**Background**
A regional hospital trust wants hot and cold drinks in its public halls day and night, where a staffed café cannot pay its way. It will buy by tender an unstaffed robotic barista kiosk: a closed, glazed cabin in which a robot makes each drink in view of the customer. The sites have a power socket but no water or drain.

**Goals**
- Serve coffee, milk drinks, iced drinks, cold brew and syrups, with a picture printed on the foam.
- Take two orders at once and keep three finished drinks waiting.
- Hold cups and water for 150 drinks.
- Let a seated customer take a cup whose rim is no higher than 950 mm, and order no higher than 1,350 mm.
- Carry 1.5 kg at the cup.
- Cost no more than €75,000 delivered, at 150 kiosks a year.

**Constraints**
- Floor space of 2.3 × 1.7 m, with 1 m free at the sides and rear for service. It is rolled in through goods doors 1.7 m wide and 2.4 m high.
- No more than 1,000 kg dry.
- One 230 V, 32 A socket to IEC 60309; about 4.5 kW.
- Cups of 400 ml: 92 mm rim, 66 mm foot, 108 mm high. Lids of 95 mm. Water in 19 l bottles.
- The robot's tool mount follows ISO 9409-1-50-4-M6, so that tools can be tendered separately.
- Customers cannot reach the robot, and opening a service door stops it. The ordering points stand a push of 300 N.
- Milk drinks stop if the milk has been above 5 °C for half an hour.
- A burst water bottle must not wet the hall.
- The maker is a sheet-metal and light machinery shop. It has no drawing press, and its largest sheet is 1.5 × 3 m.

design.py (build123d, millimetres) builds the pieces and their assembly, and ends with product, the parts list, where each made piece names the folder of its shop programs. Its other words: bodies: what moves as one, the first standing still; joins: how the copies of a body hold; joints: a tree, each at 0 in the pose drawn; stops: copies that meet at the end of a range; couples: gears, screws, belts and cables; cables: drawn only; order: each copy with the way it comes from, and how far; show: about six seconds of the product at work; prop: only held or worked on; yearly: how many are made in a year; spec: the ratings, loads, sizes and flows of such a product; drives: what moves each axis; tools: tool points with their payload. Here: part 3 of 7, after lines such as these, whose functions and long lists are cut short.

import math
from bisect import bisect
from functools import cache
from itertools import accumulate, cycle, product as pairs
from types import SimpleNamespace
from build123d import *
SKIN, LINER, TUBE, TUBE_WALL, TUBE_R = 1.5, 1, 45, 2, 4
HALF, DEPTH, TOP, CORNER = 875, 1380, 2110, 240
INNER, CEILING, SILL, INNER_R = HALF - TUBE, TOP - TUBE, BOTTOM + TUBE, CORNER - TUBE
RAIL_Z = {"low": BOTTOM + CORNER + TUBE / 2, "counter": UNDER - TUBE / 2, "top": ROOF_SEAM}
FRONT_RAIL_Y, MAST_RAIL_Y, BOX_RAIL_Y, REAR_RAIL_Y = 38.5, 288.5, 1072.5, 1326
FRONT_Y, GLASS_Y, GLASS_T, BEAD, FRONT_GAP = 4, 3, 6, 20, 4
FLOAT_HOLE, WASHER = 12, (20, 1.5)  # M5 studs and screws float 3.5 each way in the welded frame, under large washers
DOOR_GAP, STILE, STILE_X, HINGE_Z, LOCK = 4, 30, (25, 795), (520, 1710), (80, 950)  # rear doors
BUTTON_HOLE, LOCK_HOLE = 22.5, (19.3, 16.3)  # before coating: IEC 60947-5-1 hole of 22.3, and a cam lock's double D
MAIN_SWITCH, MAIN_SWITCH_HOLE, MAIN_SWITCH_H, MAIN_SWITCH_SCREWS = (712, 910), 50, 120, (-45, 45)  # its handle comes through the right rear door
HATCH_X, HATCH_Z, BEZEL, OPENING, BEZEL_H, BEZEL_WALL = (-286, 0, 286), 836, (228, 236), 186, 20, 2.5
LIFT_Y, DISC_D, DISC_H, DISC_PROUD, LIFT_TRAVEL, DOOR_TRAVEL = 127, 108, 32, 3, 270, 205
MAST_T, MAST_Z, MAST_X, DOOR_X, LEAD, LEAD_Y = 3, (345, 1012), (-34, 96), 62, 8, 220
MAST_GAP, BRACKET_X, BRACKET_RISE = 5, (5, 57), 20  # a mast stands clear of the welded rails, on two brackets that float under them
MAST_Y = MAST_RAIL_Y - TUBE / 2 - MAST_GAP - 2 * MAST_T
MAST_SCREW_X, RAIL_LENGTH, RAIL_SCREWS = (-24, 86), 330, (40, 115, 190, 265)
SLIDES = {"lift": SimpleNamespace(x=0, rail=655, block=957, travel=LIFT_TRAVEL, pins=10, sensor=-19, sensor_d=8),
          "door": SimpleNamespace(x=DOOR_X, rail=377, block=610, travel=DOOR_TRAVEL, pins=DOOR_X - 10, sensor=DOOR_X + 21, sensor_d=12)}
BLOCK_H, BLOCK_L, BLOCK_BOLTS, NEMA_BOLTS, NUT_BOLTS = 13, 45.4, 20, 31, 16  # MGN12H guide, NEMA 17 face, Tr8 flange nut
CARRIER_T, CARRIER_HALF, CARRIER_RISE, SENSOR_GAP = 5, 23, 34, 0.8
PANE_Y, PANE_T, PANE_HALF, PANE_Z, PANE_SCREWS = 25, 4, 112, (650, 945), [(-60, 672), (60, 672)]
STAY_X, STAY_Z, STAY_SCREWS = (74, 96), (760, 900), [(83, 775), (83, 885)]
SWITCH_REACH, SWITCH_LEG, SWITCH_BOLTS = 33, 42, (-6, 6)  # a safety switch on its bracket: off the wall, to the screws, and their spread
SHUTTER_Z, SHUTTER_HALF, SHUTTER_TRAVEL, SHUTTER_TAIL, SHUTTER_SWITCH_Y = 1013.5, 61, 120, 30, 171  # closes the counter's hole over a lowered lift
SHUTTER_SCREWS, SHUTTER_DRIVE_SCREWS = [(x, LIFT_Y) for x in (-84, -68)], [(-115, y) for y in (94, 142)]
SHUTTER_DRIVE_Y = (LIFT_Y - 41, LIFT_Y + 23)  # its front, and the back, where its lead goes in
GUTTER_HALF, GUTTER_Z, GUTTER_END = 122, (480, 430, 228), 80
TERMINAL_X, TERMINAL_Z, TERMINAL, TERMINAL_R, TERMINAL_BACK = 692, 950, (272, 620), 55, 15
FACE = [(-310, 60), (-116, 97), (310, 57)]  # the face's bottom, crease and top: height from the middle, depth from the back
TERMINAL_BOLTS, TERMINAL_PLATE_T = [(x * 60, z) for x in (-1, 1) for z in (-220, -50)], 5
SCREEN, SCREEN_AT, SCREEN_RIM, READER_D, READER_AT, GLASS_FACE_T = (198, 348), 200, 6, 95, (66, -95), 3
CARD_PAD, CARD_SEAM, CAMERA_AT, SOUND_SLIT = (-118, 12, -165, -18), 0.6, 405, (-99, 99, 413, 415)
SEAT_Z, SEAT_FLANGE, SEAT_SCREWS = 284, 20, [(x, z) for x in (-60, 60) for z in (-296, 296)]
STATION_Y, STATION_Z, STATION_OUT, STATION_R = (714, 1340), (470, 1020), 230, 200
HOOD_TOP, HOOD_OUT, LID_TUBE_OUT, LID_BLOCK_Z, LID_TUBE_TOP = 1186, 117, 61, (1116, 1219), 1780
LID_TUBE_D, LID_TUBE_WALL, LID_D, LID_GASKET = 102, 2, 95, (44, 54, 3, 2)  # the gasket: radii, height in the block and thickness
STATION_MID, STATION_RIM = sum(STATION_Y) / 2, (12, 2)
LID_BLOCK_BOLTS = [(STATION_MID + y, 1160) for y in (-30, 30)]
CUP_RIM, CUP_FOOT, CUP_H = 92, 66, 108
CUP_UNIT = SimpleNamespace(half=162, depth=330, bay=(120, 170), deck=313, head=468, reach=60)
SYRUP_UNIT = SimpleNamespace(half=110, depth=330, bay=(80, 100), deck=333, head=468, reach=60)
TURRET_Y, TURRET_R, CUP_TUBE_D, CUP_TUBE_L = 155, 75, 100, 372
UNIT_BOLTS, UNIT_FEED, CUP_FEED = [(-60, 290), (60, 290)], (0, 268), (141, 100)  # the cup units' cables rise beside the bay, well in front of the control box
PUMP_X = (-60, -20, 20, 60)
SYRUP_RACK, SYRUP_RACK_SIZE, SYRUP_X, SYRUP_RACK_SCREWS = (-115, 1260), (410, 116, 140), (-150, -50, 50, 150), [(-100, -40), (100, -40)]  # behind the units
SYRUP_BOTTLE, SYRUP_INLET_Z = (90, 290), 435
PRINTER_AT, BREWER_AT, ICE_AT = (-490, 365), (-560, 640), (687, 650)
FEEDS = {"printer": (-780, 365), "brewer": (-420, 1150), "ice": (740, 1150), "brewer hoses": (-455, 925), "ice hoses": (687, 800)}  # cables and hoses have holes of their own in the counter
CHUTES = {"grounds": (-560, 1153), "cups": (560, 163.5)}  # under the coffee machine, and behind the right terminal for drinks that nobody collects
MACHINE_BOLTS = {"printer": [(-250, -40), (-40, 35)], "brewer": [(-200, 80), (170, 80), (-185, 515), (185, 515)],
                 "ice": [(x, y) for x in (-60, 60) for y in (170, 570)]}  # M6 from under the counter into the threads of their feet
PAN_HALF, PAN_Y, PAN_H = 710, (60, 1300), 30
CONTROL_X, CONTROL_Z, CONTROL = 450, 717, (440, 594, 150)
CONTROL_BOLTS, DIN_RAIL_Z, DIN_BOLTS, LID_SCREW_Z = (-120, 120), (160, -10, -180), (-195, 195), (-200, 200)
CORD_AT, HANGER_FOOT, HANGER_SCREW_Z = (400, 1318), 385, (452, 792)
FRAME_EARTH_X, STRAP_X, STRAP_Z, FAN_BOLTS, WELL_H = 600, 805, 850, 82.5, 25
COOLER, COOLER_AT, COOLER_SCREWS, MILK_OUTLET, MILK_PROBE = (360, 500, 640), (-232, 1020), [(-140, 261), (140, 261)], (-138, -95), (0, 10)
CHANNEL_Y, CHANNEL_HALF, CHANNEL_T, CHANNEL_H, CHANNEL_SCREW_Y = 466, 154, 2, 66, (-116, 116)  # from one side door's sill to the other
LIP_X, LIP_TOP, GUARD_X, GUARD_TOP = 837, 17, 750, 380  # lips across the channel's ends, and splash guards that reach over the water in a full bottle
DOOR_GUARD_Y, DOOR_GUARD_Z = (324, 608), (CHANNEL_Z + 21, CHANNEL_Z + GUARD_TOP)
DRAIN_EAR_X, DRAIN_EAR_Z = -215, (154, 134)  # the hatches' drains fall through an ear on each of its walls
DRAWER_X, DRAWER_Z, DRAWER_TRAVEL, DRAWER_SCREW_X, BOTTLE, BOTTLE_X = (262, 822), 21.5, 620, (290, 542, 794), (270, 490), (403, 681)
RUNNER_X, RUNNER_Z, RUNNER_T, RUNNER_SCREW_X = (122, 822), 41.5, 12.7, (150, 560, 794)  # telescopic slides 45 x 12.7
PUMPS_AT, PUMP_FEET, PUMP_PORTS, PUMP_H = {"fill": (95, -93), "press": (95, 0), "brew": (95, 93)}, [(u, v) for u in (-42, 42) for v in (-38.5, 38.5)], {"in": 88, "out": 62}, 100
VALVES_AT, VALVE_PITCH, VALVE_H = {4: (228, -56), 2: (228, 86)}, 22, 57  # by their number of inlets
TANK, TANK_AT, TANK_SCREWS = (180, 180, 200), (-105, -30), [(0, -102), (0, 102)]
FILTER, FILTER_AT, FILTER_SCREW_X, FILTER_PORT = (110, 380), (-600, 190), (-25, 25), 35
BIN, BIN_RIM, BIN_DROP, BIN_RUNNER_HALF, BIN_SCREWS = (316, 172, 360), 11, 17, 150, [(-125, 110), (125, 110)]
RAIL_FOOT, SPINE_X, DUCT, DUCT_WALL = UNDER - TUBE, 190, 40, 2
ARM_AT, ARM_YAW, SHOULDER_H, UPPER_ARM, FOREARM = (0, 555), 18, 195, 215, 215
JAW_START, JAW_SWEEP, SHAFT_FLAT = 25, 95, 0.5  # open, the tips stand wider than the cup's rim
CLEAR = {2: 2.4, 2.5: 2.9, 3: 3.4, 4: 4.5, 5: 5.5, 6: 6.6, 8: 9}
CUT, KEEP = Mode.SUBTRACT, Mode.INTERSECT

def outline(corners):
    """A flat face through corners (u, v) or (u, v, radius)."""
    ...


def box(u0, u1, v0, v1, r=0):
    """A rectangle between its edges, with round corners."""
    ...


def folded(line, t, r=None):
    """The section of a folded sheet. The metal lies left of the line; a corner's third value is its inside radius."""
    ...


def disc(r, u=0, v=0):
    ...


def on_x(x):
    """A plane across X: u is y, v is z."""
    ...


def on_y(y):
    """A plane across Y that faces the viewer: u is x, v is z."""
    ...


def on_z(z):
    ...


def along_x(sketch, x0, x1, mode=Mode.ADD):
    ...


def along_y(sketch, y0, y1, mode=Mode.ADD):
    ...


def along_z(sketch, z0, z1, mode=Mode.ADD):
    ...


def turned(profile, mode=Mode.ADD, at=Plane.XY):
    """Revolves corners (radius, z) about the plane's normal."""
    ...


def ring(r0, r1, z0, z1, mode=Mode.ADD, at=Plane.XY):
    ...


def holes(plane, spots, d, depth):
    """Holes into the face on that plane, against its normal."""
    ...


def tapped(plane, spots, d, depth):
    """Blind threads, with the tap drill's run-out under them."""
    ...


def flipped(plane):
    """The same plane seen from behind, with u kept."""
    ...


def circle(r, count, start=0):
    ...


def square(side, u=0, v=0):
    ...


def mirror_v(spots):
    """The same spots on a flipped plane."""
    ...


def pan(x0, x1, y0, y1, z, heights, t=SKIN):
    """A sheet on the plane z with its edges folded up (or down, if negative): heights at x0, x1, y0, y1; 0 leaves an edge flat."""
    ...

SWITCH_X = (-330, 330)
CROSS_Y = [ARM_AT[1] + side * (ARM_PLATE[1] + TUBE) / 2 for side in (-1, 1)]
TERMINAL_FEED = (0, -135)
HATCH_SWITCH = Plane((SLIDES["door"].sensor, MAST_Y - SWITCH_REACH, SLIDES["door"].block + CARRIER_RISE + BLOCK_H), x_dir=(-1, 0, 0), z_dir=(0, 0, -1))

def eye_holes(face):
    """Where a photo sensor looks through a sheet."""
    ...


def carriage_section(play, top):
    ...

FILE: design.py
@cache
def make_shutter_drive():
    """Its motor lies folded beside the screw"""
    far = -SHUTTER_HALF - SHUTTER_TAIL - SHUTTER_TRAVEL
    with BuildPart() as p:
        along_z(box(far - 11, 3 - SHUTTER_HALF, *SHUTTER_DRIVE_Y, 3), RAIL_FOOT, RAIL_FOOT + 27)
        along_x(carriage_section(0.05, SHUTTER_Z), far, -SHUTTER_HALF, CUT)
        holes(flipped(on_z(RAIL_FOOT)), mirror_v(SHUTTER_DRIVE_SCREWS), 4, 10)
    return p.part


@cache
def make_shutter_carriage():
    with BuildPart() as p:
        along_x(carriage_section(0, SHUTTER_Z), -SHUTTER_HALF - SHUTTER_TAIL, -SHUTTER_HALF)
        holes(on_z(SHUTTER_Z), SHUTTER_SCREWS, 3, 8)
    return p.part


@cache
def make_sill_gutter():
    """Behind the front panel and under the door's whole width: leads what runs down the door into the floor pan"""
    (top, knee, low), back = GUTTER_Z, FRONT_Y + SKIN
    with BuildPart() as p:
        along_x(folded([(back, top), (back, knee), (GUTTER_END, low)], LINER), -GUTTER_HALF, GUTTER_HALF)
    return p.part


MAST_SCREWS = [(u, RAIL_Z[level] - TUBE / 2 + BRACKET_RISE) for u in MAST_SCREW_X for level in ("low", "counter")]


def stop_spots(s):
    """The pins that a slide's block meets at the top and the bottom, while it is still wholly on its rail."""
    reach = BLOCK_L / 2 + 3
    return [(s.pins, s.block + reach), (s.pins, s.block - s.travel - reach)]


@cache
def make_mast():
    """Carries the rails, motors and top bushes of one lift and one door"""
    (low, top), back, lip, lift = MAST_Z, MAST_Y + MAST_T, LEAD_Y - 24, SLIDES["lift"]
    with BuildPart() as p:
        along_x(folded([(lip, low), (back, low), (back, top), (lip, top)], MAST_T), *MAST_X)
        holes(on_y(MAST_Y), MAST_SCREWS, FLOAT_HOLE, MAST_T)
        holes(on_y(MAST_Y), STAY_SCREWS + [(HATCH_SWITCH.origin.X + u, HATCH_SWITCH.origin.Z + SWITCH_LEG) for u in SWITCH_BOLTS], CLEAR[4], MAST_T)
        holes(on_y(MAST_Y), [(lift.sensor, lift.block)], lift.sensor_d, MAST_T)
        for s in SLIDES.values():
            holes(on_y(MAST_Y), [(s.x, s.rail + z) for z in RAIL_SCREWS], 3, MAST_T)
            holes(on_y(MAST_Y), stop_spots(s), 5.98, MAST_T)
            holes(on_z(low + MAST_T), [(s.x, LEAD_Y)], 22.5, MAST_T)
            holes(on_z(low + MAST_T), square(NEMA_BOLTS, s.x, LEAD_Y), CLEAR[3], MAST_T)
            holes(on_z(top), [(s.x, LEAD_Y)], 10, MAST_T)
    return p.part


@cache
def make_mast_bracket():
    """Under a rail, at z = 0. It floats 3.5 each way in x and y, and the mast on it in x and z"""
    back = MAST_Y + MAST_T
    with BuildPart() as p:
        along_x(folded([(back, BRACKET_RISE + 12), (back, -MAST_T), (MAST_RAIL_Y + 14, -MAST_T)], MAST_T), *MAST_X)
        holes(on_y(back), [(u, BRACKET_RISE) for u in MAST_SCREW_X], 5, MAST_T)
        holes(Plane.XY, [(u, MAST_RAIL_Y) for u in BRACKET_X], FLOAT_HOLE, MAST_T)
    return p.part


def carrier_holes(s):
    top = s.block + CARRIER_RISE
    holes(flipped(on_y(MAST_Y - BLOCK_H)), [(u, -v) for u, v in square(BLOCK_BOLTS, s.x, s.block)], CLEAR[3], CARRIER_T)
    holes(on_z(top), [(s.x, LEAD_Y)], 10.5, CARRIER_T)
    holes(on_z(top), [(s.x + u, LEAD_Y) for u, v in NUT_SCREWS], 3, CARRIER_T)


DISC_SCREWS, NUT_SCREWS = [(0, LIFT_Y - 18), (0, LIFT_Y + 18)], circle(NUT_BOLTS / 2, 2)


@cache
def make_lift_carrier():
    s, back = SLIDES["lift"], MAST_Y - BLOCK_H
    with BuildPart() as p:
        along_x(folded([(back, s.block - 17), (back, s.block + CARRIER_RISE), (LIFT_Y - 30, s.block + CARRIER_RISE)], CARRIER_T), -CARRIER_HALF, CARRIER_HALF)
        carrier_holes(s)
        holes(on_z(s.block + CARRIER_RISE), DISC_SCREWS, CLEAR[4], CARRIER_T)
    return p.part


@cache
def make_door_carrier():
    s, back, front = SLIDES["door"], MAST_Y - BLOCK_H, PANE_Y + PANE_T
    top, left, right = s.block + CARRIER_RISE, s.x - CARRIER_HALF, s.sensor + s.sensor_d / 2 + 1
    with BuildPart() as p:
        along_x(folded([(back, s.block - 17), (back, top), (front + CARRIER_T, top), (front + CARRIER_T, PANE_SCREWS[0][1] + 12)], CARRIER_T), -right, right)
        along_z(outline([(-right, 0), (right, 0), (right, 260), (left, 260), (left, 190, 20), (-right, 60)]), 500, 800, KEEP)
        carrier_holes(s)
        holes(on_y(front), PANE_SCREWS, 4, CARRIER_T)
    return p.part


@cache
def make_lift_disc():
    r = DISC_D / 2
    with BuildPart() as p:
        turned([(0, 0), (r - 1, 0), (r, 1), (r, DISC_H - 1), (r - 1, DISC_H), (CUP_FOOT / 2 + 5, DISC_H), (CUP_FOOT / 2 + 2, DISC_H - DISC_PROUD), (0, DISC_H - DISC_PROUD)])
        tapped(flipped(on_z(0)), [(u, v - LIFT_Y) for u, v in DISC_SCREWS], 4, 13)
    return p.part


@cache
def make_guide_rail():
    with BuildPart() as p:
        along_z(outline([(-6, 0), (-6, -4.5), (-5, -5.5), (-6, -6.5), (-6, -8), (6, -8), (6, -6.5), (5, -5.5), (6, -4.5), (6, 0)]), 0, RAIL_LENGTH)
        holes(on_y(-8), [(0, z) for z in RAIL_SCREWS], 3.5, 8)
        holes(on_y(-8), [(0, z) for z in RAIL_SCREWS], 6, 4.5)
    return p.part


@cache
def make_guide_block():
    half = [(13.5, -BLOCK_H), (13.5, -3), (6.04, -3), (6.04, -4.5), (5.04, -5.5), (6.04, -6.5), (6.04, -8.04)]
    with BuildPart() as p:
        along_z(outline(half + [(-u, v) for u, v in half[::-1]]), -BLOCK_L / 2, BLOCK_L / 2)
        holes(on_y(-BLOCK_H), square(BLOCK_BOLTS), 3, 4)
    return p.part


@cache
def make_stepper():
    """With a spring-applied brake at its rear: 0.25 N m hold 200 N on the screw, so no door or lift moves without power."""
    with BuildPart() as p:
        along_z(box(-21.1, 21.1, -21.1, 21.1, 4), -40, 0)
        ring(0, 20, -70, -40)
        ring(0, 11, 0, 2)
        holes(on_z(2), [(0, 0)], 8.06, 32)
        holes(on_z(0), square(NEMA_BOLTS), 3, 4.5)
    return p.part


@cache
def make_lead_screw():
    with BuildPart() as p:
        ring(0, 4, -30, MAST_Z[1] - MAST_Z[0] + 1)
    return p.part


@cache
def make_lead_nut():
    with BuildPart() as p:
        turned([(4.03, -3.5), (11, -3.5), (11, 0), (5.1, 0), (5.1, 10), (4.03, 10)])
        holes(on_z(0), NUT_SCREWS, CLEAR[3], 3.5)
    return p.part


@cache
def make_top_bush():
    with BuildPart() as p:
        turned([(4.04, -4), (4.8, -4), (5.02, -3.5), (5.02, 0), (7.5, 0), (7.5, 1), (4.04, 1)])
    return p.part


@cache
def make_home_sensor(kind):
    with BuildPart() as p:
        ring(0, SLIDES[kind].sensor_d / 2, -18, BLOCK_H - SENSOR_GAP)
    return p.part


# ======================================================================== Terminals: origin in the middle of the back
def face_plane(upper):
    """The upper or lower part of the creased face, with its origin on the crease and v upward."""
    (z0, d0), (z1, d1) = FACE[1:] if upper else FACE[:2]
    return Plane((0, -FACE[1][1], FACE[1][0]), x_dir=(1, 0, 0), z_dir=(0, z0 - z1, d0 - d1))


def face_line(inset, z0, z1):
    """The face's profile (y, z), so far behind it, between two heights."""
    def behind(upper, z):
        at = face_plane(upper).offset(-inset)
        return at.origin.Y - (z - at.origin.Z) * at.z_dir.Z / at.z_dir.Y

    a, b = behind(0, 0) - behind(1, 0), behind(0, 1) - behind(1, 1)
    crease = a / (a - b)
    return [(behind(0, z0), z0), (behind(0, crease), crease), (behind(1, z1), z1)]


def terminal_outline(inset):
    return box(inset - TERMINAL[0] / 2, TERMINAL[0] / 2 - inset, inset - TERMINAL[1] / 2, TERMINAL[1] / 2 - inset, TERMINAL_R - inset)


@cache
def make_terminal_shell():
    """One strip rolled round the back and welded at the bottom."""
    high = TERMINAL[1] / 2
    with BuildPart() as p:
        along_y(terminal_outline(0) - terminal_outline(SKIN), -110, 0)
        along_x(outline(face_line(0, -high - 1, high + 1) + [(1, high + 1), (1, -high - 1)]), -150, 150, KEEP)
        along_x(box(-120, 1, -high - 1, -high + 5), -0.25, 0.25, CUT)
    return p.part


@cache
def make_terminal_back():
    with BuildPart() as p:
        along_y(terminal_outline(SKIN + 0.1), -3, 0)
        rivet_holes("Terminal back")
        holes(on_y(-3), [TERMINAL_FEED], 20, 3)
        holes(on_y(-3), SEAT_SCREWS, CLEAR[4], 3)
    return p.part


def screen_outline(grow=0):
    return box(-SCREEN[0] / 2 - grow, SCREEN[0] / 2 + grow, SCREEN_AT - SCREEN[1] / 2 - grow, SCREEN_AT + SCREEN[1] / 2 + grow)


@cache
def make_terminal_seat():
    """Carries screen, fascia and reader. With four screws out of the back, it comes forward as one, and their plugs lie open"""
    line, foot, end = face_line(GLASS_FACE_T, -SEAT_Z, SEAT_Z), -3 - SKIN, SEAT_Z + SEAT_FLANGE
    with BuildPart() as p:
        along_x(folded(([(foot, -end), (foot, -SEAT_Z)] + line + [(foot, SEAT_Z), (foot, end)])[::-1], SKIN), -122, 122)
        along_y(terminal_outline(SKIN + 0.5), -110, 0, KEEP)
        rivet_holes("Terminal seat")
        extrude(face_plane(1) * screen_outline(SCREEN_RIM + 1), amount=-6, mode=CUT)
        holes(face_plane(0), [READER_AT], READER_D - 7, 6)
    return p.part


def face_outline(upper):
    (z0, d0), (z1, d1) = FACE[1:] if upper else FACE[:2]
    half, way, r = TERMINAL[0] / 2 - SKIN - 0.4, 1 if upper else -1, TERMINAL_R - SKIN + 0.5
    end = way * (math.hypot(z1 - z0, d1 - d0) - 2.6)
    return outline([(-half, 0.6 * way), (half, 0.6 * way), (half, end, r), (-half, end, r)])


@cache
def make_terminal_glass():
    with BuildPart() as p:
        along_z(face_outline(1) - screen_outline(), -GLASS_FACE_T, 0)
        holes(on_z(0), [(0, CAMERA_AT)], 8, 1.5)
        along_z(box(*SOUND_SLIT, 0.9), -1.5, 0, CUT)
    return p.part


@cache
def make_terminal_screen():
    with BuildPart() as p:
        along_z(screen_outline(), -GLASS_FACE_T, -0.5)
        along_z(screen_outline(SCREEN_RIM), -34, -GLASS_FACE_T)
    return p.part


def card_outline(grow=0):
    left, right, low, top = CARD_PAD
    return box(left - grow, right + grow, low - grow, top + grow, 10 + grow)


@cache
def make_card_pad():
    """Flush in the fascia, beside the reader."""
    with BuildPart() as p:
        along_z(card_outline(), -GLASS_FACE_T, 0)
    return p.part


@cache
def make_terminal_fascia():
    with BuildPart() as p:
        along_z(face_outline(0) - card_outline(CARD_SEAM), -GLASS_FACE_T, 0)
        holes(on_z(0), [READER_AT], READER_D - 9, GLASS_FACE_T)
    return p.part


@cache
def make_reader_ring():
    r = READER_D / 2
    with BuildPart() as p:
        turned([(r - 7, 0), (r, 0), (r, 2, 1.5), (r - 7, 2)])
    return p.part


@cache
def make_reader():
    r = READER_D / 2
    with BuildPart() as p:
        ring(0, r - 5, -36, 0)
        along_z(box(-27, 27, -24, 22, 5), -16, 0, CUT)
    return p.part


@cache
def make_terminal_spacer():
    """Stands the terminal off the band"""
    low, high = sorted({z for x, z in TERMINAL_BOLTS})
    with BuildPart() as p:
        along_z(box(-15, 15, 0, TERMINAL_BACK), low - 20, high + 20)
        holes(on_y(0), [(0, low), (0, high)], CLEAR[5], TERMINAL_BACK)
    return p.part


# ======================================================================== Side station: x from the wall
STATION_BACK = 2
HOOD_LINE = [(HOOD_OUT, STATION_Z[1] + 1), (STATION_BACK + 12, HOOD_TOP), (STATION_BACK, HOOD_TOP)]
HOOD_AT = Plane((HOOD_LINE[0][0], 0, HOOD_LINE[0][1]), x_dir=(0, 1, 0), z_dir=(HOOD_LINE[1][1] - HOOD_LINE[0][1], 0, HOOD_LINE[0][0] - HOOD_LINE[1][0]))
CHEEK_Y = (STATION_Y[0], STATION_MID - 104, STATION_MID + 104 - SKIN, STATION_Y[1] - SKIN)


@cache
def make_station_back():
    with BuildPart() as p:
        along_x(box(*STATION_Y, STATION_Z[0], HOOD_TOP, 1), 0, STATION_BACK)
        rivet_holes("Station back")
        holes(on_x(STATION_BACK), LID_BLOCK_BOLTS, CLEAR[4], STATION_BACK)
    return p.part


@cache
def make_station_wrap():
    low, top = STATION_Z
    with BuildPart() as p:
        along_y(folded([(STATION_BACK, low), (STATION_OUT, low, STATION_R - SKIN), (STATION_OUT, top), (STATION_BACK, top)], SKIN), *STATION_Y)
    return p.part


def station_outline(inset=0):
    low, top, out = STATION_Z[0] + SKIN + inset, STATION_Z[1] - SKIN - inset, STATION_OUT - SKIN - inset
    return outline([(STATION_BACK + inset, low), (out, low, STATION_R - SKIN - inset), (out, top, SKIN), (STATION_BACK + inset, top)])


@cache
def make_station_end():
    with BuildPart() as p:
        along_y(station_outline(), 0, SKIN)
    return p.part


@cache
def make_station_rim():
    """Frames the sunk end panel, flush with the wrap's edge."""
    with BuildPart() as p:
        along_y(station_outline() - station_outline(STATION_RIM[0]), 0, STATION_RIM[1])
    return p.part


@cache
def make_pocket_hood():
    """Sloped, with pockets for straws and napkins on either side of the lid dispenser."""
    with BuildPart() as p:
        along_y(folded(HOOD_LINE, SKIN), *STATION_Y)
        for side in (-1, 1):
            extrude(HOOD_AT * box(STATION_MID + side * 122, STATION_MID + side * 290, 26, 168, 4), amount=-SKIN, mode=CUT)
        extrude(HOOD_AT * outline([(STATION_MID - 64, 26, 50), (STATION_MID + 64, 26, 50), (STATION_MID + 64, 230), (STATION_MID - 64, 230)]), amount=-20, mode=CUT)
    return p.part


@cache
def make_pocket_cheek():
    (x0, z0), (x1, z1) = HOOD_LINE[:2]
    lean = (x0 - x1) / (z1 - z0)
    inside = lambda z: x0 - (z - z0) * lean - SKIN * math.hypot(1, lean)
    with BuildPart() as p:
        along_y(outline([(STATION_BACK, STATION_Z[1]), (inside(STATION_Z[1]), STATION_Z[1]), (inside(z1 - SKIN), z1 - SKIN, SKIN), (STATION_BACK, z1 - SKIN)]), 0, SKIN)
    return p.part


@cache
def make_lid_dispenser():
    """Holds the tube. The stack lies on the soft gasket; fingers in the notch pull the lowest lid down through it, into the hood's opening."""
    (low, top), out, axis = LID_BLOCK_Z, LID_TUBE_OUT + 58, Plane((LID_TUBE_OUT, 0, 0))
    bore, socket, (inner, groove, seat_z, thick) = LID_D / 2 + 2, LID_TUBE_D / 2 + 0.25, LID_GASKET
    plan = lambda t: outline([(STATION_BACK + t, t - 60, 8 - t), (out - t, t - 60, 42 - t), (out - t, 60 - t, 42 - t), (STATION_BACK + t, 60 - t, 8 - t)])
    with BuildPart() as room:  # open from below
        along_z(plan(3) - box(LID_TUBE_OUT + 22, out, -60, 60), low, top - 5)
        turned([(0, low), (groove + 3.5, low), (groove + 3.5, low + 8), (bore + 3, low + 12), (bore + 3, top - 26), (socket + 3, top - 23), (socket + 3, top), (0, top)], CUT, axis)
        for y, z in LID_BLOCK_BOLTS:
            along_x(disc(5, y - STATION_MID, z), 0, LID_TUBE_OUT, CUT)
    with BuildPart() as p:
        along_z(plan(0), low, top)
        fillet(p.faces().sort_by(Axis.Z)[-1].edges(), 6)
        add(room.part, mode=CUT)
        turned([(0, low), (bore, low), (bore, top - 20), (socket, top - 20), (socket, top), (0, top)], CUT, axis)
        ring(0, groove + 0.2, low + seat_z, low + seat_z + thick + 0.2, CUT, axis)
        along_x(outline([(-30, low - 1), (30, low - 1), (24, low + 48, 14), (-24, low + 48, 14)]), LID_TUBE_OUT, out + 1, CUT)
        holes(flipped(on_x(STATION_BACK)), [(y - STATION_MID, -z) for y, z in LID_BLOCK_BOLTS], 3.2, 15)
    return p.part


@cache
def make_lid_gasket():
    """Slit into fingers that give way to one lid at a time; open at the notch"""
    inner, outer, seat_z, thick = LID_GASKET
    slits = [Rot(0, 0, a) * box(0, LID_D / 2 + 2, -0.5, 0.5) for a in range(60, 301, 30)]
    with BuildPart() as p:
        along_z(disc(outer) - disc(inner) - box(0, outer, -31, 31) - slits, 0, thick)
    return p.part


@cache
def make_lid():
    """The lowest of the stack"""
    r = LID_D / 2
    with BuildPart() as p:
        turned([(r, 0), (r - 0.5, 7), (r - 7, 7), (r - 8, 14), (0, 14), (0, 13.2), (r - 8.7, 13.2), (r - 7.7, 6.2), (r - 1.3, 6.2), (r - 1.3, 0)])
    return p.part


@cache
def make_clear_tube(length, d=CUP_TUBE_D, wall=3):
    with BuildPart() as p:
        ring(d / 2 - wall, d / 2, 0, length)
    return p.part


@cache
def make_tube_cap():
    r, plug = LID_TUBE_D / 2, LID_TUBE_D / 2 - LID_TUBE_WALL - 0.3
    with BuildPart() as p:
        turned([(0, 13), (plug - 2.7, 13), (plug - 2.7, -10), (plug - 0.7, -10), (plug, -8), (plug, 0), (r + 1, 0), (r + 1, 16, 3), (0, 16)])
    return p.part


# ======================================================================== Cup dispensers and syrup station: origin on the counter, in the middle of the front
UNITS = {"cup": CUP_UNIT, "syrup": SYRUP_UNIT}
DROPPER_AT, BUTTON_Z, TRAY_Z, DECK_T, PLINTH = (0, TURRET_Y - TURRET_R), 360, 92, 2, (-25, 25, 22, 60)
DROPPER_SCREWS, PUMP_SCREWS, TURRET_MOTOR_SCREWS = circle(58, 2), [(-85, 60), (85, 60)], circle(15.5, 2)
CAM_TOP = 2  # over the deck: the stack's lowest cup hangs from here by its rim, 12 clear of one that has landed
BAY_EYE = Plane((0, CUP_UNIT.bay[1], TRAY_Z + CUP_H / 2), x_dir=(1, 0, 0), z_dir=(0, -1, 0))  # sees that a cup has landed
INDEX_EYE = Plane((0, TURRET_Y + 116, CUP_UNIT.head))  # finds the turret's four places by the edges of its disc's holes


def head_screws(u):
    """As seen from behind."""
    return [(x, -u.deck - 22) for x in (-70, 70)]


@cache
def make_unit_side(kind):
    """One side and half of the back; the other is the same piece upside down."""
    u = UNITS[kind]
    with BuildPart() as p:
        along_z(folded([(u.half, SKIN), (u.half, u.depth), (0, u.depth)], SKIN), 0, u.deck)
    return p.part


@cache
def make_unit_bay(kind):
    u = UNITS[kind]
    half, deep = u.bay
    with BuildPart() as p:
        along_z(folded([(-u.half, 0), (-half, 0), (-half, deep), (half, deep), (half, 0), (u.half, 0)], SKIN), 0, u.deck)
        if kind == "cup":
            eye_holes(BAY_EYE)
    return p.part


@cache
def make_unit_foot(kind):
    u = UNITS[kind]
    with BuildPart() as p:
        along_z(box(SKIN - u.half, u.half - SKIN, UNIT_FEED[1] - 40, u.depth - SKIN, SKIN), 0, 3)
        rivet_holes(kind.capitalize() + " unit foot")
        if kind == "syrup":
            holes(on_z(3), [UNIT_FEED], 32, 3)
    return p.part


@cache
def make_unit_deck(kind):
    u = UNITS[kind]
    back, top = u.depth - SKIN, u.deck + DECK_T
    with BuildPart() as p:
        along_x(folded([(4 - u.reach, u.deck), (back, u.deck), (back, u.deck + 35)], DECK_T), SKIN + 0.3 - u.half, u.half - SKIN - 0.3)
        rivet_holes(kind.capitalize() + " unit deck")
        holes(on_z(top), [UNIT_FEED], 32, DECK_T)
        if kind == "cup":
            holes(on_z(top), [DROPPER_AT], 99, DECK_T)
            holes(on_z(top), [(x, DROPPER_AT[1]) for x, y in DROPPER_SCREWS], CLEAR[4], DECK_T)
        else:
            holes(on_z(top), [(x, 50) for x in PUMP_X], 10, DECK_T)
    return p.part


@cache
def make_unit_head(kind):
    u = UNITS[kind]
    drop = u.deck - u.head
    with BuildPart() as p:
        pan(-u.half, u.half, -u.reach, u.depth, u.head, (drop,) * 4)
        holes(flipped(on_y(u.depth)), head_screws(u), CLEAR[4], SKIN)
        if kind == "cup":
            for x in (-u.half, u.half - SKIN):  # cheeks beside the bay
                along_x(outline([(2 * SKIN - u.reach, u.deck), (-5, u.deck - 92), (-0.5, u.deck - 92), (-0.5, u.deck)]), x, x + SKIN)
            holes(on_z(u.head), [DROPPER_AT], 95, SKIN)
            holes(on_z(u.head), [(0, TURRET_Y)], 12.4, SKIN)
            holes(on_z(u.head), [(x, TURRET_Y) for x, y in TURRET_MOTOR_SCREWS], CLEAR[3], SKIN)
            holes(on_y(-u.reach), [(0, BUTTON_Z)], BUTTON_HOLE, SKIN)
            eye_holes(INDEX_EYE)
        else:
            holes(on_y(u.depth - SKIN), [(0, SYRUP_INLET_Z)], 32, SKIN)
    return p.part


@cache
def make_drip_tray():
    """The grid on which a dropped cup lands; nothing is poured here, so it has no pan."""
    half, deep = CUP_UNIT.bay
    with BuildPart() as p:
        pan(-half, half, -50, deep - 2, TRAY_Z, (-42, -42, -42, 0))
        extrude([on_z(TRAY_Z) * box(x - 3, x + 3, -25, 140, 2.9) for x in range(-90, 91, 30)], amount=-SKIN, mode=CUT)
    return p.part


@cache
def make_tray_plinth():
    """Set back under the grid, it ties the grid's sides together."""
    half, (front, back, low, top) = CUP_UNIT.bay[0] - SKIN, PLINTH
    with BuildPart() as p:
        along_z(folded([(-half, back), (-half, front), (half, front), (half, back)], SKIN), low, top)
    return p.part


@cache
def make_syrup_tray():
    """Stands in the bay under the nozzles, and is lifted out to be rinsed"""
    half, deep = SYRUP_UNIT.bay[0] - 2, SYRUP_UNIT.bay[1] - 3
    with BuildPart() as p:
        along_z(box(-half, half, -35, deep, 6), 0, 25)
        along_z(box(0.8 - half, half - 0.8, -34.2, deep - 0.8, 5.2), 0.8, 24, CUT)
        extrude([on_z(25) * box(x - 6, x + 6, -25, deep - 10, 5) for x in range(-60, 61, 20)], amount=-1, mode=CUT)
    return p.part


@cache
def make_cup_dropper():
    """Its bore passes the rim all the way. Four scroll cams hold the stack and let one cup go at each turn; only their lips are drawn"""
    high, bore = CUP_UNIT.head - CUP_UNIT.deck - DECK_T - SKIN - 1, CUP_RIM / 2 + 1.5
    with BuildPart() as p:
        turned([(bore, -37), (48.5, -37), (49, -22), (49, 0), (65, 0), (65, 30), (50, 30), (50, high), (bore, high)])
        extrude([disc(7, *s) for s in circle(CUP_RIM / 2 + 5, 4, 45)], amount=CAM_TOP)
        holes(flipped(on_z(0)), DROPPER_SCREWS, 4, 10)
    return p.part


@cache
def make_turret_motor():
    with BuildPart() as p:
        turned([(0, -76), (16, -76), (16, -30), (18.5, -30), (18.5, 0), (6, 0), (6, 3), (3.03, 3), (3.03, -15), (0, -15)])
        holes(on_z(0), TURRET_MOTOR_SCREWS, 3, 6)
    return p.part


@cache
def make_turret_shaft():
    with BuildPart() as p:
        ring(0, 3, -15, 32)
        along_z(Rot(0, 0, SET_ANGLE) * box(3 - SHAFT_FLAT, 4, -4, 4), 12, 32, CUT)
    return p.part


TURRET_T, TURRET_GAP, COLUMN_SCREWS, SET_ANGLE = 12, 3, circle(8.5, 2, 45), -45
DISC_RECESS, COLUMN_SINK, PIVOT_H, GLIDE_SPOTS = (42, 5), 8.5, 6, circle(121, 6)


@cache
def make_turret_pivot():
    """The lower disc turns on it, so that the motor's shaft only drives"""
    r = DISC_RECESS[0] / 2 - 0.1
    with BuildPart() as p:
        turned([(6.05, 0), (r, 0), (r, PIVOT_H - 0.5), (r - 0.5, PIVOT_H), (6.05, PIVOT_H)])
        holes(on_z(PIVOT_H), TURRET_MOTOR_SCREWS, CLEAR[3], PIVOT_H)
    return p.part


@cache
def make_turret_glide():
    """Six under the disc's rim take the turret's weight and tilt: 50 N on them ask 0.5 N m of the motor"""
    with BuildPart() as p:
        turned([(0, 0), (9.5, 0), (9.5, TURRET_GAP, 1), (0, TURRET_GAP)])
    return p.part


@cache
def make_turret_disc():
    """One under the four tubes and one on them."""
    with BuildPart() as p:
        ring(0, TURRET_R + CUP_TUBE_D / 2 + 5, 0, TURRET_T)
        holes(on_z(TURRET_T), circle(TURRET_R, 4), CUP_TUBE_D - 6, TURRET_T)
        holes(on_z(TURRET_T), circle(TURRET_R, 4), CUP_TUBE_D + 0.2, TURRET_T / 2)
        holes(on_z(TURRET_T), [(0, 0)], CLEAR[6], TURRET_T)
        holes(on_z(TURRET_T), COLUMN_SCREWS, CLEAR[3], TURRET_T)
        holes(flipped(on_z(0)), [(x, -y) for x, y in COLUMN_SCREWS], 6.5, COLUMN_SINK)
        holes(flipped(on_z(0)), [(0, 0)], *DISC_RECESS)
    return p.part


COLUMN_L = CUP_TUBE_L - TURRET_T
COLUMN_SET = Plane((*circle(3 - SHAFT_FLAT, 1, SET_ANGLE)[0], 9), z_dir=(*circle(1, 1, SET_ANGLE)[0], 0))


@cache
def make_turret_column():
    with BuildPart() as p:
        ring(0, 12.5, 0, COLUMN_L)
        holes(flipped(on_z(0)), [(0, 0)], 6.02, 19)
        tapped(flipped(on_z(0)), [(x, -y) for x, y in COLUMN_SCREWS], 3, 11)
        tapped(on_z(COLUMN_L), [(0, 0)], 6, 14)
        holes(COLUMN_SET.offset(9.5 + SHAFT_FLAT), [(0, 0)], 4, 12.5)
    return p.part


@cache
def make_turret_lid():
    with BuildPart() as p:
        ring(CLEAR[6] / 2, TURRET_R + CUP_TUBE_D / 2 + 5, 0, 3)
    return p.part


@cache
def make_turret_knob():
    with BuildPart() as p:
        turned([(0, -25), (3, -25), (3, 0), (25, 0), (19, 22, 4), (0, 22)])
    return p.part


@cache
def make_button():
    with BuildPart() as p:
        turned([(0, -30), (11, -30), (11, 0), (14, 0), (14, 2.5, 1.5), (0, 3)])
    return p.part

@cache
def make_syrup_pumps():
    with BuildPart() as p:
        along_z(box(-95, 95, 25, 95, 4), 0, 3)
        for x in PUMP_X:
            along_z(box(x - 18, x + 18, 28, 92, 6), 3, 62)
            along_y(disc(14, x, 36), 92, 140)
            along_z(disc(4, x, 50), -45, 0)
        holes(on_z(3), PUMP_SCREWS, CLEAR[4], 3)
    return p.part


@cache
def make_syrup_rack():
    """Holds the four bottles behind and below their pumps, just inside the rear doors"""
    half, deep, high = SYRUP_RACK_SIZE[0] / 2, SYRUP_RACK_SIZE[1] / 2, SYRUP_RACK_SIZE[2]
    with BuildPart() as p:
        along_x(folded([(deep, high), (-deep, high), (-deep, 0), (deep, 0)], SKIN), -half, half)
        holes(on_z(high), [(x, 0) for x in SYRUP_X], SYRUP_BOTTLE[0] + 3, SKIN)
        rivet_holes("Syrup rack")
    return p.part


# ======================================================================== Bought drink machines: origin on the counter at the front
def connection_well(feed, at):
    """Underneath, over the counter's hole"""
    along_z(disc(25, FEEDS[feed][0] - at[0], FEEDS[feed][1] - at[1]), 0, WELL_H, CUT)


def foot_threads(name):
    holes(flipped(on_z(0)), mirror_v(MACHINE_BOLTS[name]), 6, 12)


@cache
def make_printer():
    """Faces +x; the cup is lifted to the print head on the round table."""
    with BuildPart() as p:
        along_y(outline([(-335, 0), (-225, 0), (-225, 282, 12), (0, 282), (0, 427), (-335, 427)]), -130, 130)
        fillet(p.edges().filter_by(Axis.Z).group_by(Axis.X)[-1], 5)
        along_z(box(-230, -6, -112, 96, 6), 0, 30)
        along_z(box(-230, -110, -22, 22), 56, 66)
        along_z(disc(56, -105, 0), 62, 74)
        along_x(box(-8, 8, 76, 260), -228, -225, CUT)
        along_z(box(-1, 1, 99, 100.5), 282, 427, CUT)  # seam of the head's side cover
        along_x(box(99, 100.5, 426, 428), -335, 0, CUT)
        connection_well("printer", PRINTER_AT)
        foot_threads("printer")
        along_y(outline([(-75, 427), (-22, 427), (-62, 480)]), -60, 0)
        extrude(TABLET_AT * box(-103, 103, 0, 136, 4), amount=-12)
        extrude(TABLET_AT * box(-92, 92, 12, 126), amount=-1, mode=CUT)
    return p.part


TABLET_AT = Plane((-2, -30, 430), x_dir=(0, 1, 0), z_dir=(105, 0, 82))


@cache
def make_printer_screen():
    with BuildPart() as p:
        extrude(TABLET_AT.offset(-0.3) * box(-92, 92, 12, 126), amount=-0.7)
    return p.part


BREWER_SIDE = [(0, 395), (110, 328), (110, 25), (565, 25), (565, 548), (500, 585), (500, 613), (62, 613), (0, 548)]
BREWER_INSERT = [(76, 418), (80, 490, 20), (112, 535, 20), (195, 548, 40), (490, 472), (490, 420), (235, 350), (225, 120), (195, 120), (180, 350), (134, 385)]
HOOD_X = (-90, 110)
BREWER_SEAM, INSERT_FACET = [(98, 614), (36, 546), (36, 408), (140, 344), (140, 24)], [(150, 512), (196, 536), (470, 468), (470, 430), (215, 440)]


@cache
def make_brewer():
    with BuildPart() as p:
        along_x(outline(BREWER_SIDE), -215, 215)
        along_x(box(-1, 130, 130, 392), -195, 195, CUT)
        along_x(outline([(12, 45), (120, 45), (120, 95), (12, 95)]), -215, 185)
        for x in (-205, 165):
            along_x(box(14, 110, 0, 45), x - 10, x + 20)
            along_x(box(480, 550, 0, 25), x, x + 40)
        along_z(box(*HOOD_X, -31, 262), 270, 620, CUT)
        for x in (-215, 214):  # seam between the front frame and each side
            along_x(folded(BREWER_SEAM, 1.5), x, x + 1, CUT)
        along_z(Pos(*CHUTES["grounds"]) * Pos(-BREWER_AT[0], -BREWER_AT[1]) * (disc(42) - disc(40)), 3, 25)  # the grounds drop through the counter
        foot_threads("brewer")
    return p.part


@cache
def make_brewer_hood():
    """Encloses the hoppers, the grinders and the outlet's lift."""
    with BuildPart() as p:
        along_z(box(*HOOD_X, -30, 262, 3), 270, 775)
    return p.part


@cache
def make_brewer_fittings():
    """Drip grid, back panel, outlet and steam wand."""
    with BuildPart() as p:
        along_x(outline([(30, 95), (110, 95), (110, 130), (130, 130), (130, 270), (126, 270), (126, 134), (106, 134), (106, 112), (36, 112)]), -170, 180)
        along_z(box(-50, 70, 5, 126, 8), 250, 270)
        along_z(box(-15, 35, 15, 70, 6), 234, 250)
        for x in (-3, 23):  # twin spouts
            along_z(disc(8, x, 30) - disc(4, x, 30), 226, 234)
        extrude([on_z(112) * box(x - 2, x + 2, 46, 98, 1.9) for x in range(-150, 141, 10)], amount=-3, mode=CUT)
        along_z(disc(10, 165, 50), 112, 320)
        along_z(disc(5, 165, 50), 320, 392)
    return p.part


@cache
def make_brewer_insert(side):
    with BuildPart() as p:
        along_x(outline(BREWER_INSERT), *sorted((side * 215, side * 218)))
        extrude(on_x(side * 218) * (outline(INSERT_FACET) if side > 0 else -outline(INSERT_FACET)), amount=2, taper=70)
    return p.part


@cache
def make_brewer_dial():
    with BuildPart() as p:
        along_y(box(113, 212, 396, 545, 10), -14, 0)
        along_y(disc(30, 152, 445) - disc(26, 152, 445), -17, -14)
        along_y(disc(14, 152, 445), -20, -14)
        along_y(box(122, 203, 484, 536, 5), -14, -13, CUT)  # its window
    return p.part


@cache
def make_ice_dispenser():
    with BuildPart() as p:
        along_z(box(-135, 135, 120, 600, 8), 0, 680)
        along_z(outline([(-135, 0, 20), (135, 0, 20), (135, 130), (-135, 130)]), 100, 158)
        along_z(box(-120, 120, 15, 115, 10), 152, 158, CUT)
        connection_well("ice", ICE_AT)
        connection_well("ice hoses", ICE_AT)
        foot_threads("ice")
        along_z(outline([(-32, 30, 30), (32, 30, 30), (32, 125), (-32, 125)]), 300, 382)  # chute, 40 over the cup's rim
        along_y(box(-24, 24, 225, 305, 6), 115, 121)  # push plate behind the cup
    return p.part


ICE_SCREEN_AT = Plane((0, 8, 488), x_dir=(1, 0, 0), z_dir=(0, -192, 16))


@cache
def make_ice_head():
    with BuildPart() as p:
        along_x(outline([(14, 382), (120, 382), (120, 680), (24, 680), (8, 488), (0, 488)]), -135, 135)
        extrude(ICE_SCREEN_AT * box(-96, 116, 3, 184), amount=-2, mode=CUT)
    return p.part


@cache
def make_ice_screen():
    with BuildPart() as p:
        extrude(ICE_SCREEN_AT.offset(-0.5) * box(-96, 116, 3, 184), amount=-1.5)
    return p.part


# ======================================================================== Stores and controls under the counter
@cache
def make_cabinet(wide, deep, high):
    """The outside of a bought tank, with a filler on top."""
    with BuildPart() as p:
        along_z(box(-wide / 2, wide / 2, -deep / 2, deep / 2, 15), 0, high - 20)
        fillet(p.faces().sort_by(Axis.Z)[-1].edges(), 10)
        ring(0, 30, high - 20, high)
    return p.part


@cache
def make_bottle(d, high):
    r = d / 2
    with BuildPart() as p:
        turned([(0, 0), (r, 0, r / 6), (r, high * 0.74, r / 3), (r / 4, high * 0.88), (r / 4, high), (0, high)])
    return p.part


@cache
def make_water_pump():
    """Its inlet is the port at the head's end, its outlet the one next to the motor."""
    with BuildPart() as p:
        along_z(box(-55, 55, -45, 45, 8), 0, 3)
        along_z(box(-55, 55, -20, 20), 3, 20)
        along_x(disc(32, 0, 46), -95, 50)
        along_x(box(-42, 42, 6, PUMP_H - 12, 12), 50, 100)
        for u in PUMP_PORTS.values():
            along_z(disc(6, u), PUMP_H - 12, PUMP_H)
        holes(on_z(3), PUMP_FEET, CLEAR[4], 3)
    return p.part


def valve_ports(inlets):
    """The inlets, and last the outlet."""
    return [(0, VALVE_PITCH * (inlets / 2 - k)) for k in range(inlets + 1)]


def valve_feet(inlets):
    return [(0, side * (VALVE_PITCH * (inlets + 1) / 2 + 9)) for side in (-1, 1)]


@cache
def make_valve_block(inlets):
    """Opens one vessel at a time to its pump; without power it shuts them all, so that none can siphon."""
    half = VALVE_PITCH * (inlets + 1) / 2
    with BuildPart() as p:
        along_z(box(-20, 20, -half - 15, half + 15, 4), 0, 3)
        along_z(box(-20, 20, -half, half, 3), 3, VALVE_H - 12)
        for spot in valve_ports(inlets):
            along_z(disc(6, *spot), VALVE_H - 12, VALVE_H)
        holes(on_z(3), valve_feet(inlets), CLEAR[4], 3)
    return p.part


@cache
def make_transfer_tank():
    with BuildPart() as p:
        add(make_cabinet(*TANK))
        along_z(box(-15, 15, TANK_SCREWS[0][1] - 8, TANK_SCREWS[1][1] + 8, 4), 0, 3)
        holes(on_z(3), TANK_SCREWS, CLEAR[4], 3)
    return p.part


@cache
def make_water_filter():
    """Hangs by its head under the mast rail, just inside the left side door."""
    r, high, reach = FILTER[0] / 2, FILTER[1], MAST_RAIL_Y - FILTER_AT[1]
    with BuildPart() as p:
        turned([(0, -high), (r - 7, -high, 15), (r - 7, -60), (r, -60), (r, -5), (0, -5)])
        along_z(box(-40, 40, -30, reach + 12, 5), -5, 0)
        holes(Plane.XY, [(u, reach) for u in FILTER_SCREW_X], CLEAR[4], 5)
    return p.part


@cache
def make_milk_cooler():
    """Its door and its floor bracket face the rear doors."""
    wide, deep, high = COOLER[0] / 2, COOLER[1] / 2, COOLER[2]
    with BuildPart() as p:
        along_z(box(-wide, wide, -deep, deep, 15), 0, high)
        along_y(box(20 - wide, wide - 20, 150, high - 20, 8) - box(23 - wide, wide - 23, 153, high - 23, 5), deep - 3, deep, CUT)
        along_z(box(20 - wide, wide - 20, deep - 20, deep + 20, 4), 0, 3)
        holes(on_z(3), COOLER_SCREWS, CLEAR[4], 3)
        holes(on_z(high), [MILK_PROBE], 8, 125)
    return p.part


@cache
def make_milk_probe():
    with BuildPart() as p:
        turned([(0, -120), (3, -120), (3, -10), (4, -10), (4, 0), (5, 0), (5, 25), (0, 25)])
        along_z(outline(circle(13 / math.sqrt(3), 6)), 0, 6)
    return p.part


@cache
def make_leak_sensor():
    with BuildPart() as p:
        ring(0, 14, 0, 16)
    return p.part


@cache
def make_drain_cock():
    """Through the pan's floor and the belly: a tray is pushed under it to empty the pan."""
    with BuildPart() as p:
        turned([(8, 1), (15, 0.6), (15, 0), (11, 0), (11, -70), (0, -70), (0, -60), (8, -60)])
    return p.part


@cache
def make_drawer_channel():
    """Lies on both sills. A drawer with two bottles runs out of each end; pumps, valves and transfer tank are screwed down between them, 210 over the pan's rim."""
    half, t, end = CHANNEL_HALF, CHANNEL_T, INNER + 10
    with BuildPart() as p:
        along_x(folded([(-half, CHANNEL_H), (-half, 0), (half, 0), (half, CHANNEL_H)], t), -end, end)
        along_z(box(9 - HALF, HALF - 9, 18 - half, half - 18, 5), 0, t)
        for side, z in zip((-1, 1), DRAIN_EAR_Z):
            wall = min(side * half, side * (half - t))
            along_y(box(DRAIN_EAR_X - 28, DRAIN_EAR_X + 28, CHANNEL_H - 20, z + 26, 8), wall, wall + t)
            holes(on_y(wall), [(DRAIN_EAR_X, z)], 32, t)
            holes(on_y(wall), [(way * x, RUNNER_Z) for way in (-1, 1) for x in RUNNER_SCREW_X], CLEAR[4], t)
            along_z(box(side * DRAWER_X[0], side * (PAN_HALF - 20), 40 - half, half - 40, 20), 0, t, CUT)  # drips fall into the pan
            holes(on_z(t), [(side * (INNER + TUBE / 2), y) for y in CHANNEL_SCREW_Y], FLOAT_HOLE, t)
        rivet_holes("Drawer channel")
    return p.part


@cache
def make_channel_lip():
    """TIG-welded across the channel's end, it turns water back to the opening over the pan. The drawer passes 4.5 over it"""
    half, t = CHANNEL_HALF - CHANNEL_T, CHANNEL_T
    with BuildPart() as p:
        along_x(outline([(-half, t, t), (half, t, t), (half, LIP_TOP), (-half, LIP_TOP)]), -t / 2, t / 2)
    return p.part


@cache
def make_splash_guard():
    """Welded outside the channel's wall, beside a bottle that overhangs the pan"""
    with BuildPart() as p:
        along_y(box(-90, 90, CHANNEL_H - 16, GUARD_TOP, 8), -CHANNEL_T / 2, CHANNEL_T / 2)
    return p.part


@cache
def make_door_splash_guard():
    """Welded to a side door's frame; its foot ends between the drawer and the channel's lip. The left one is turned over"""
    frame, face, (front, rear) = HALF - STILE, HALF - STILE - 14.5, DOOR_GUARD_Y
    with BuildPart() as p:
        along_z(folded([(frame, front - 24), (frame, front), (face, front), (face, rear), (frame, rear), (frame, rear + 42)], SKIN), *DOOR_GUARD_Z)
    return p.part


def runner_section(play):
    half = [(4.05 - play, 19 + play), (8 + play, 19 + play), (8 + play, 15 + play), (RUNNER_T, 15 + play)]
    return outline(half + [(u, -v) for u, v in half[::-1]])


@cache
def make_slide_track():
    """The fixed member, with its back on y = 0; the middle member and the balls are not drawn"""
    with BuildPart() as p:
        along_x(box(0, 10, -22.5, 22.5) - runner_section(0.05), *RUNNER_X)
        for side in (-1, 1):
            along_x(box(1.5, 5, side * 8, side * 14), RUNNER_X[0] + 5, RUNNER_X[0] + 15 + DRAWER_TRAVEL, CUT)
        holes(on_y(0), [(x, 0) for x in RUNNER_SCREW_X], 4, 4)
    return p.part


@cache
def make_slide_runner():
    with BuildPart() as p:
        along_x(runner_section(0) - box(0, 5, -4, 4), *RUNNER_X)
        for side in (-1, 1):
            along_x(box(2, 5, side * 8.5, side * 13.5), RUNNER_X[0] + 5, RUNNER_X[0] + 15)
        holes(flipped(on_y(RUNNER_T)), [(x, 0) for x in DRAWER_SCREW_X], 4, 6)
    return p.part


@cache
def make_bottle_drawer():
    """Brings both bottles out past the wall at knee height, where they are lifted upright and close to the body."""
    half = CHANNEL_HALF - CHANNEL_T - RUNNER_T
    with BuildPart() as p:
        pan(*DRAWER_X, -half, half, DRAWER_Z, (110, 110, 60, 60))
        along_x(box(-50, 50, DRAWER_Z + 65, DRAWER_Z + 95, 14), DRAWER_X[1] - SKIN, DRAWER_X[1], CUT)
        holes(on_y(-half), [(x, RUNNER_Z) for x in DRAWER_SCREW_X], CLEAR[4], 2 * half)
    return p.part


@cache
def make_chute_ring():
    r = DISC_D / 2 + 1
    with BuildPart() as p:
        turned([(r - 1, 1), (r + 7, 1), (r + 7, 0), (r, 0), (r, -50), (r - 1, -50)])
    return p.part


@cache
def make_waste_bin():
    """Hangs by its rim, at z = 0, in two runners; the rim's ends hook down behind them, so it is lifted a little to be drawn out."""
    long, wide = BIN[0] / 2, BIN[1] / 2
    with BuildPart() as p:
        along_z(box(-long, long, -wide, wide, 15), 8 - BIN[2], 0)
        along_z(box(-long - BIN_RIM, long + BIN_RIM, -wide - BIN_RIM, wide + BIN_RIM, 8), 0, 8)
        for side in (-1, 1):
            along_y(box(side * (BIN_RUNNER_HALF + 2), side * (BIN_RUNNER_HALF + 8), -4, 0), -wide - BIN_RIM, wide + BIN_RIM)
        along_z(box(2 - long, long - 2, 2 - wide, wide - 2, 13), 10 - BIN[2], 8, CUT)
    return p.part


@cache
def make_bin_runner():
    """A Z section under the rails, at z = 0; its slots take up their spacing."""
    web = BIN[1] / 2 + BIN_RIM + 2.5
    with BuildPart() as p:
        along_x(folded([(web + 17, 0), (web, 0), (web, -BIN_DROP), (web - 12, -BIN_DROP)], SKIN), -BIN_RUNNER_HALF, BIN_RUNNER_HALF)
        for u, v in BIN_SCREWS:
            along_z(box(u - 5, u + 5, v - CLEAR[4] / 2, v + CLEAR[4] / 2, 2.2), -SKIN, 0, CUT)
    return p.part


# ---- Cable ways. Signals and low voltage run from the control box along the spine into the front and rear ducts; the mains have a duct of their own
FRONT_DUCT_Y, REAR_DUCT_Y, MAINS_DUCT_Y = MAST_RAIL_Y + (TUBE + DUCT) / 2, BOX_RAIL_Y - (TUBE + DUCT) / 2, BOX_RAIL_Y + (TUBE + 25) / 2
DUCT_Z, SPINE_Z, DROP_Z, FRONT_LANE, BOX_LANE, MAST_LANE = RAIL_FOOT + 1 + DUCT / 2, RAIL_FOOT - DUCT / 2, RAIL_FOOT - 12, 425, 111, 30
REAR_TAPS = {"roof": -770, "key": -725, "waste": -438, "brewer": -400, "switch": SWITCH_X[0], "probe": COOLER_AT[0], "syrup": -205, "milk": -170}
MAINS_TAPS = {"printer": -290, "cooler": -120}
DUCTS = {  # frame (x along it, z away from the rail), section, ends, screws, and the windows (middle, length) in its underside (-1) and top (1)
    "Spine duct": (Plane((SPINE_X, 0, RAIL_FOOT), (0, 1, 0), (0, 0, -1)), (60, DUCT), (312, 1110), [*CROSS_Y, BOX_RAIL_Y],
                   {1: [(FRONT_DUCT_Y, 40), (ARM_AT[1], 156), (960, 30), (REAR_DUCT_Y, 36)], -1: [(CHANNEL_Y + 30, 40)]}),
    "Front duct": (Plane((0, MAST_RAIL_Y + TUBE / 2, DUCT_Z), (1, 0, 0), (0, 1, 0)), (DUCT, DUCT), (-445, 445), [-350, 70, 350],
                   {-1: [(SPINE_X, 60)] + [(x + u, 18) for x in HATCH_X for u in (-BOX_LANE, SLIDES["lift"].sensor, MAST_LANE, BOX_LANE)] + [(-FRONT_LANE, 18), (FRONT_LANE, 18)]}),
    "Rear duct": (Plane((0, BOX_RAIL_Y - TUBE / 2, DUCT_Z), (1, 0, 0), (0, -1, 0)), (DUCT, DUCT), (-795, 230), [-690, -280, 130], {-1: [(SPINE_X, 60)] + [(x, 20) for x in REAR_TAPS.values()]}),
    "Mains duct": (Plane((0, BOX_RAIL_Y + TUBE / 2, DUCT_Z), (1, 0, 0), (0, 1, 0)), (DUCT, 25), (-360, 150), [-330, 100], {-1: [(x, 24) for x in MAINS_TAPS.values()]})}
CLIP_SIZES = {"Cable clip": (11, 7.5), "Hose clip": (20, 13)}  # bore, and its height over the face


@cache
def make_duct(name):
    """Drawn with its lid on, and open only at its ends, where fingers are broken out and over its screws"""
    frame, (wide, high), ends, fixings, windows = DUCTS[name]
    with BuildPart() as p:
        along_x(box(-wide / 2, wide / 2, 0, high) - box(DUCT_WALL - wide / 2, wide / 2 - DUCT_WALL, DUCT_WALL, high - DUCT_WALL), *ends)
        holes(on_z(DUCT_WALL), [(u, 0) for u in fixings], CLEAR[4], DUCT_WALL)
        holes(on_z(high), [(u, 0) for u in fixings], 12, DUCT_WALL)
        for way, spans in windows.items():
            for u, length in spans:
                with Locations((u, way * frame.y_dir.Z * 2 * DUCT_WALL, high / 2 + way * frame.z_dir.Z * 2 * DUCT_WALL)):
                    Box(length, wide - 2 * DUCT_WALL, high - 2 * DUCT_WALL, mode=CUT)
    return p.part


@cache
def make_clip(kind):
    """A saddle with its tie; what it holds runs along x."""
    bore, rise = CLIP_SIZES[kind]
    with BuildPart() as p:
        along_z(box(-10, 10, -bore / 2 - 2, bore / 2 + 2, 2), 0, rise - bore / 2 - 0.5)
        along_x(disc(bore / 2 + 1.2, 0, rise) - disc(bore / 2, 0, rise), -2.5, 2.5)
    return p.part


@cache
def make_main_switch():
    """Hangs under the rear rail; origin at its handle's x and at y = 0, level with the rail's underside."""
    z = MAIN_SWITCH[1] - RAIL_FOOT
    with BuildPart() as p:
        along_z(box(-35, 35, REAR_RAIL_Y - 30, DEPTH - 8, 5), -MAIN_SWITCH_H, 0)
        along_z(box(-55, 55, REAR_RAIL_Y - 10, REAR_RAIL_Y + 10, 4), -5, 0)
        holes(Plane.XY, [(u, REAR_RAIL_Y) for u in MAIN_SWITCH_SCREWS], CLEAR[4], 5)
        along_y(disc(20, 0, z), DEPTH - 8, DEPTH + 4)
        along_y(box(-5, 5, z - 18, z + 18, 3), DEPTH + 4, DEPTH + 20)
        holes(on_x(5), [(DEPTH + 12, z)], 7, 10)  # for a padlock
    return p.part


@cache
def make_blanking_plug():
    r = MAIN_SWITCH_HOLE / 2
    with BuildPart() as p:
        turned([(0, 2), (r + 3, 2), (r + 3, 0), (r, 0), (r, -SKIN), (r + 0.7, -SKIN), (r, -SKIN - 2), (r - 3, -SKIN - 2), (r - 3, 0), (0, 0)])
    return p.part


CONTROL_T = 2
CONTROL_AT = Plane((CONTROL_X, BOX_RAIL_Y + TUBE / 2, CONTROL_Z), x_dir=(-1, 0, 0), z_dir=(0, 1, 0))
CONTROL_SCREWS = [(u, z - CONTROL_Z) for u in CONTROL_BOLTS for z in (*HANGER_SCREW_Z, RAIL_Z["counter"])]
FAN_AT, FAN_BORE, FAN_T, FAN_SCREWS = (-95, 80), 86, 25, square(FAN_BOLTS)[::3]
ENTRIES = {"drives": (1, 75), "stations": (1, 240), "signals": (1, -95), "ice": (-1, 240), "mains": (-1, -250)}  # side and height of the grommets
ENTRY_W, PLUG_R, EARTH_AT, STRIP_Y = 75, 35, (150, -260), 200


@cache
def make_control_box():
    """Its top is closed, and the counter has no opening over it; cables enter at the sides, from below."""
    wide, high, deep = CONTROL
    with BuildPart() as p:
        pan(-wide / 2, wide / 2, -high / 2, high / 2, 0, (deep,) * 4, CONTROL_T)
        holes(on_z(CONTROL_T), CONTROL_SCREWS + [EARTH_AT], CLEAR[4], CONTROL_T)
        rivet_holes("Control box")
        for side, wall in ((1, on_x(wide / 2)), (-1, on_x(CONTROL_T - wide / 2))):
            holes(wall, [(v, ENTRY_W) for s, v in ENTRIES.values() if s == side], 50, CONTROL_T)
        holes(wall, [FAN_AT], FAN_BORE, CONTROL_T)
    return p.part


@cache
def make_control_lid():
    wide, high, deep = CONTROL
    half = wide / 2 + SKIN + 0.1
    with BuildPart() as p:
        pan(-half, half, -high / 2, high / 2, deep + 2 * SKIN, (-25, -25, 0, 0))
        holes(on_x(half), LID_SCREWS, CLEAR[4], 2 * half)
        extrude([on_z(deep + 2 * SKIN) * box(-150, 150, v, v + 6, 2.9) for v in range(210, 280, 14)], amount=-SKIN, mode=CUT)  # vents
    return p.part


@cache
def make_din_rail():
    half = [(12.5, 1), (12.5, 7.5), (17.5, 7.5), (17.5, 6.5), (13.5, 6.5), (13.5, 0)]
    with BuildPart() as p:
        along_x(outline(half + [(-v, w) for v, w in half[::-1]]), -205, 205)
        holes(on_z(1), [(u, 0) for u in DIN_BOLTS], 5.2, 1)
    return p.part
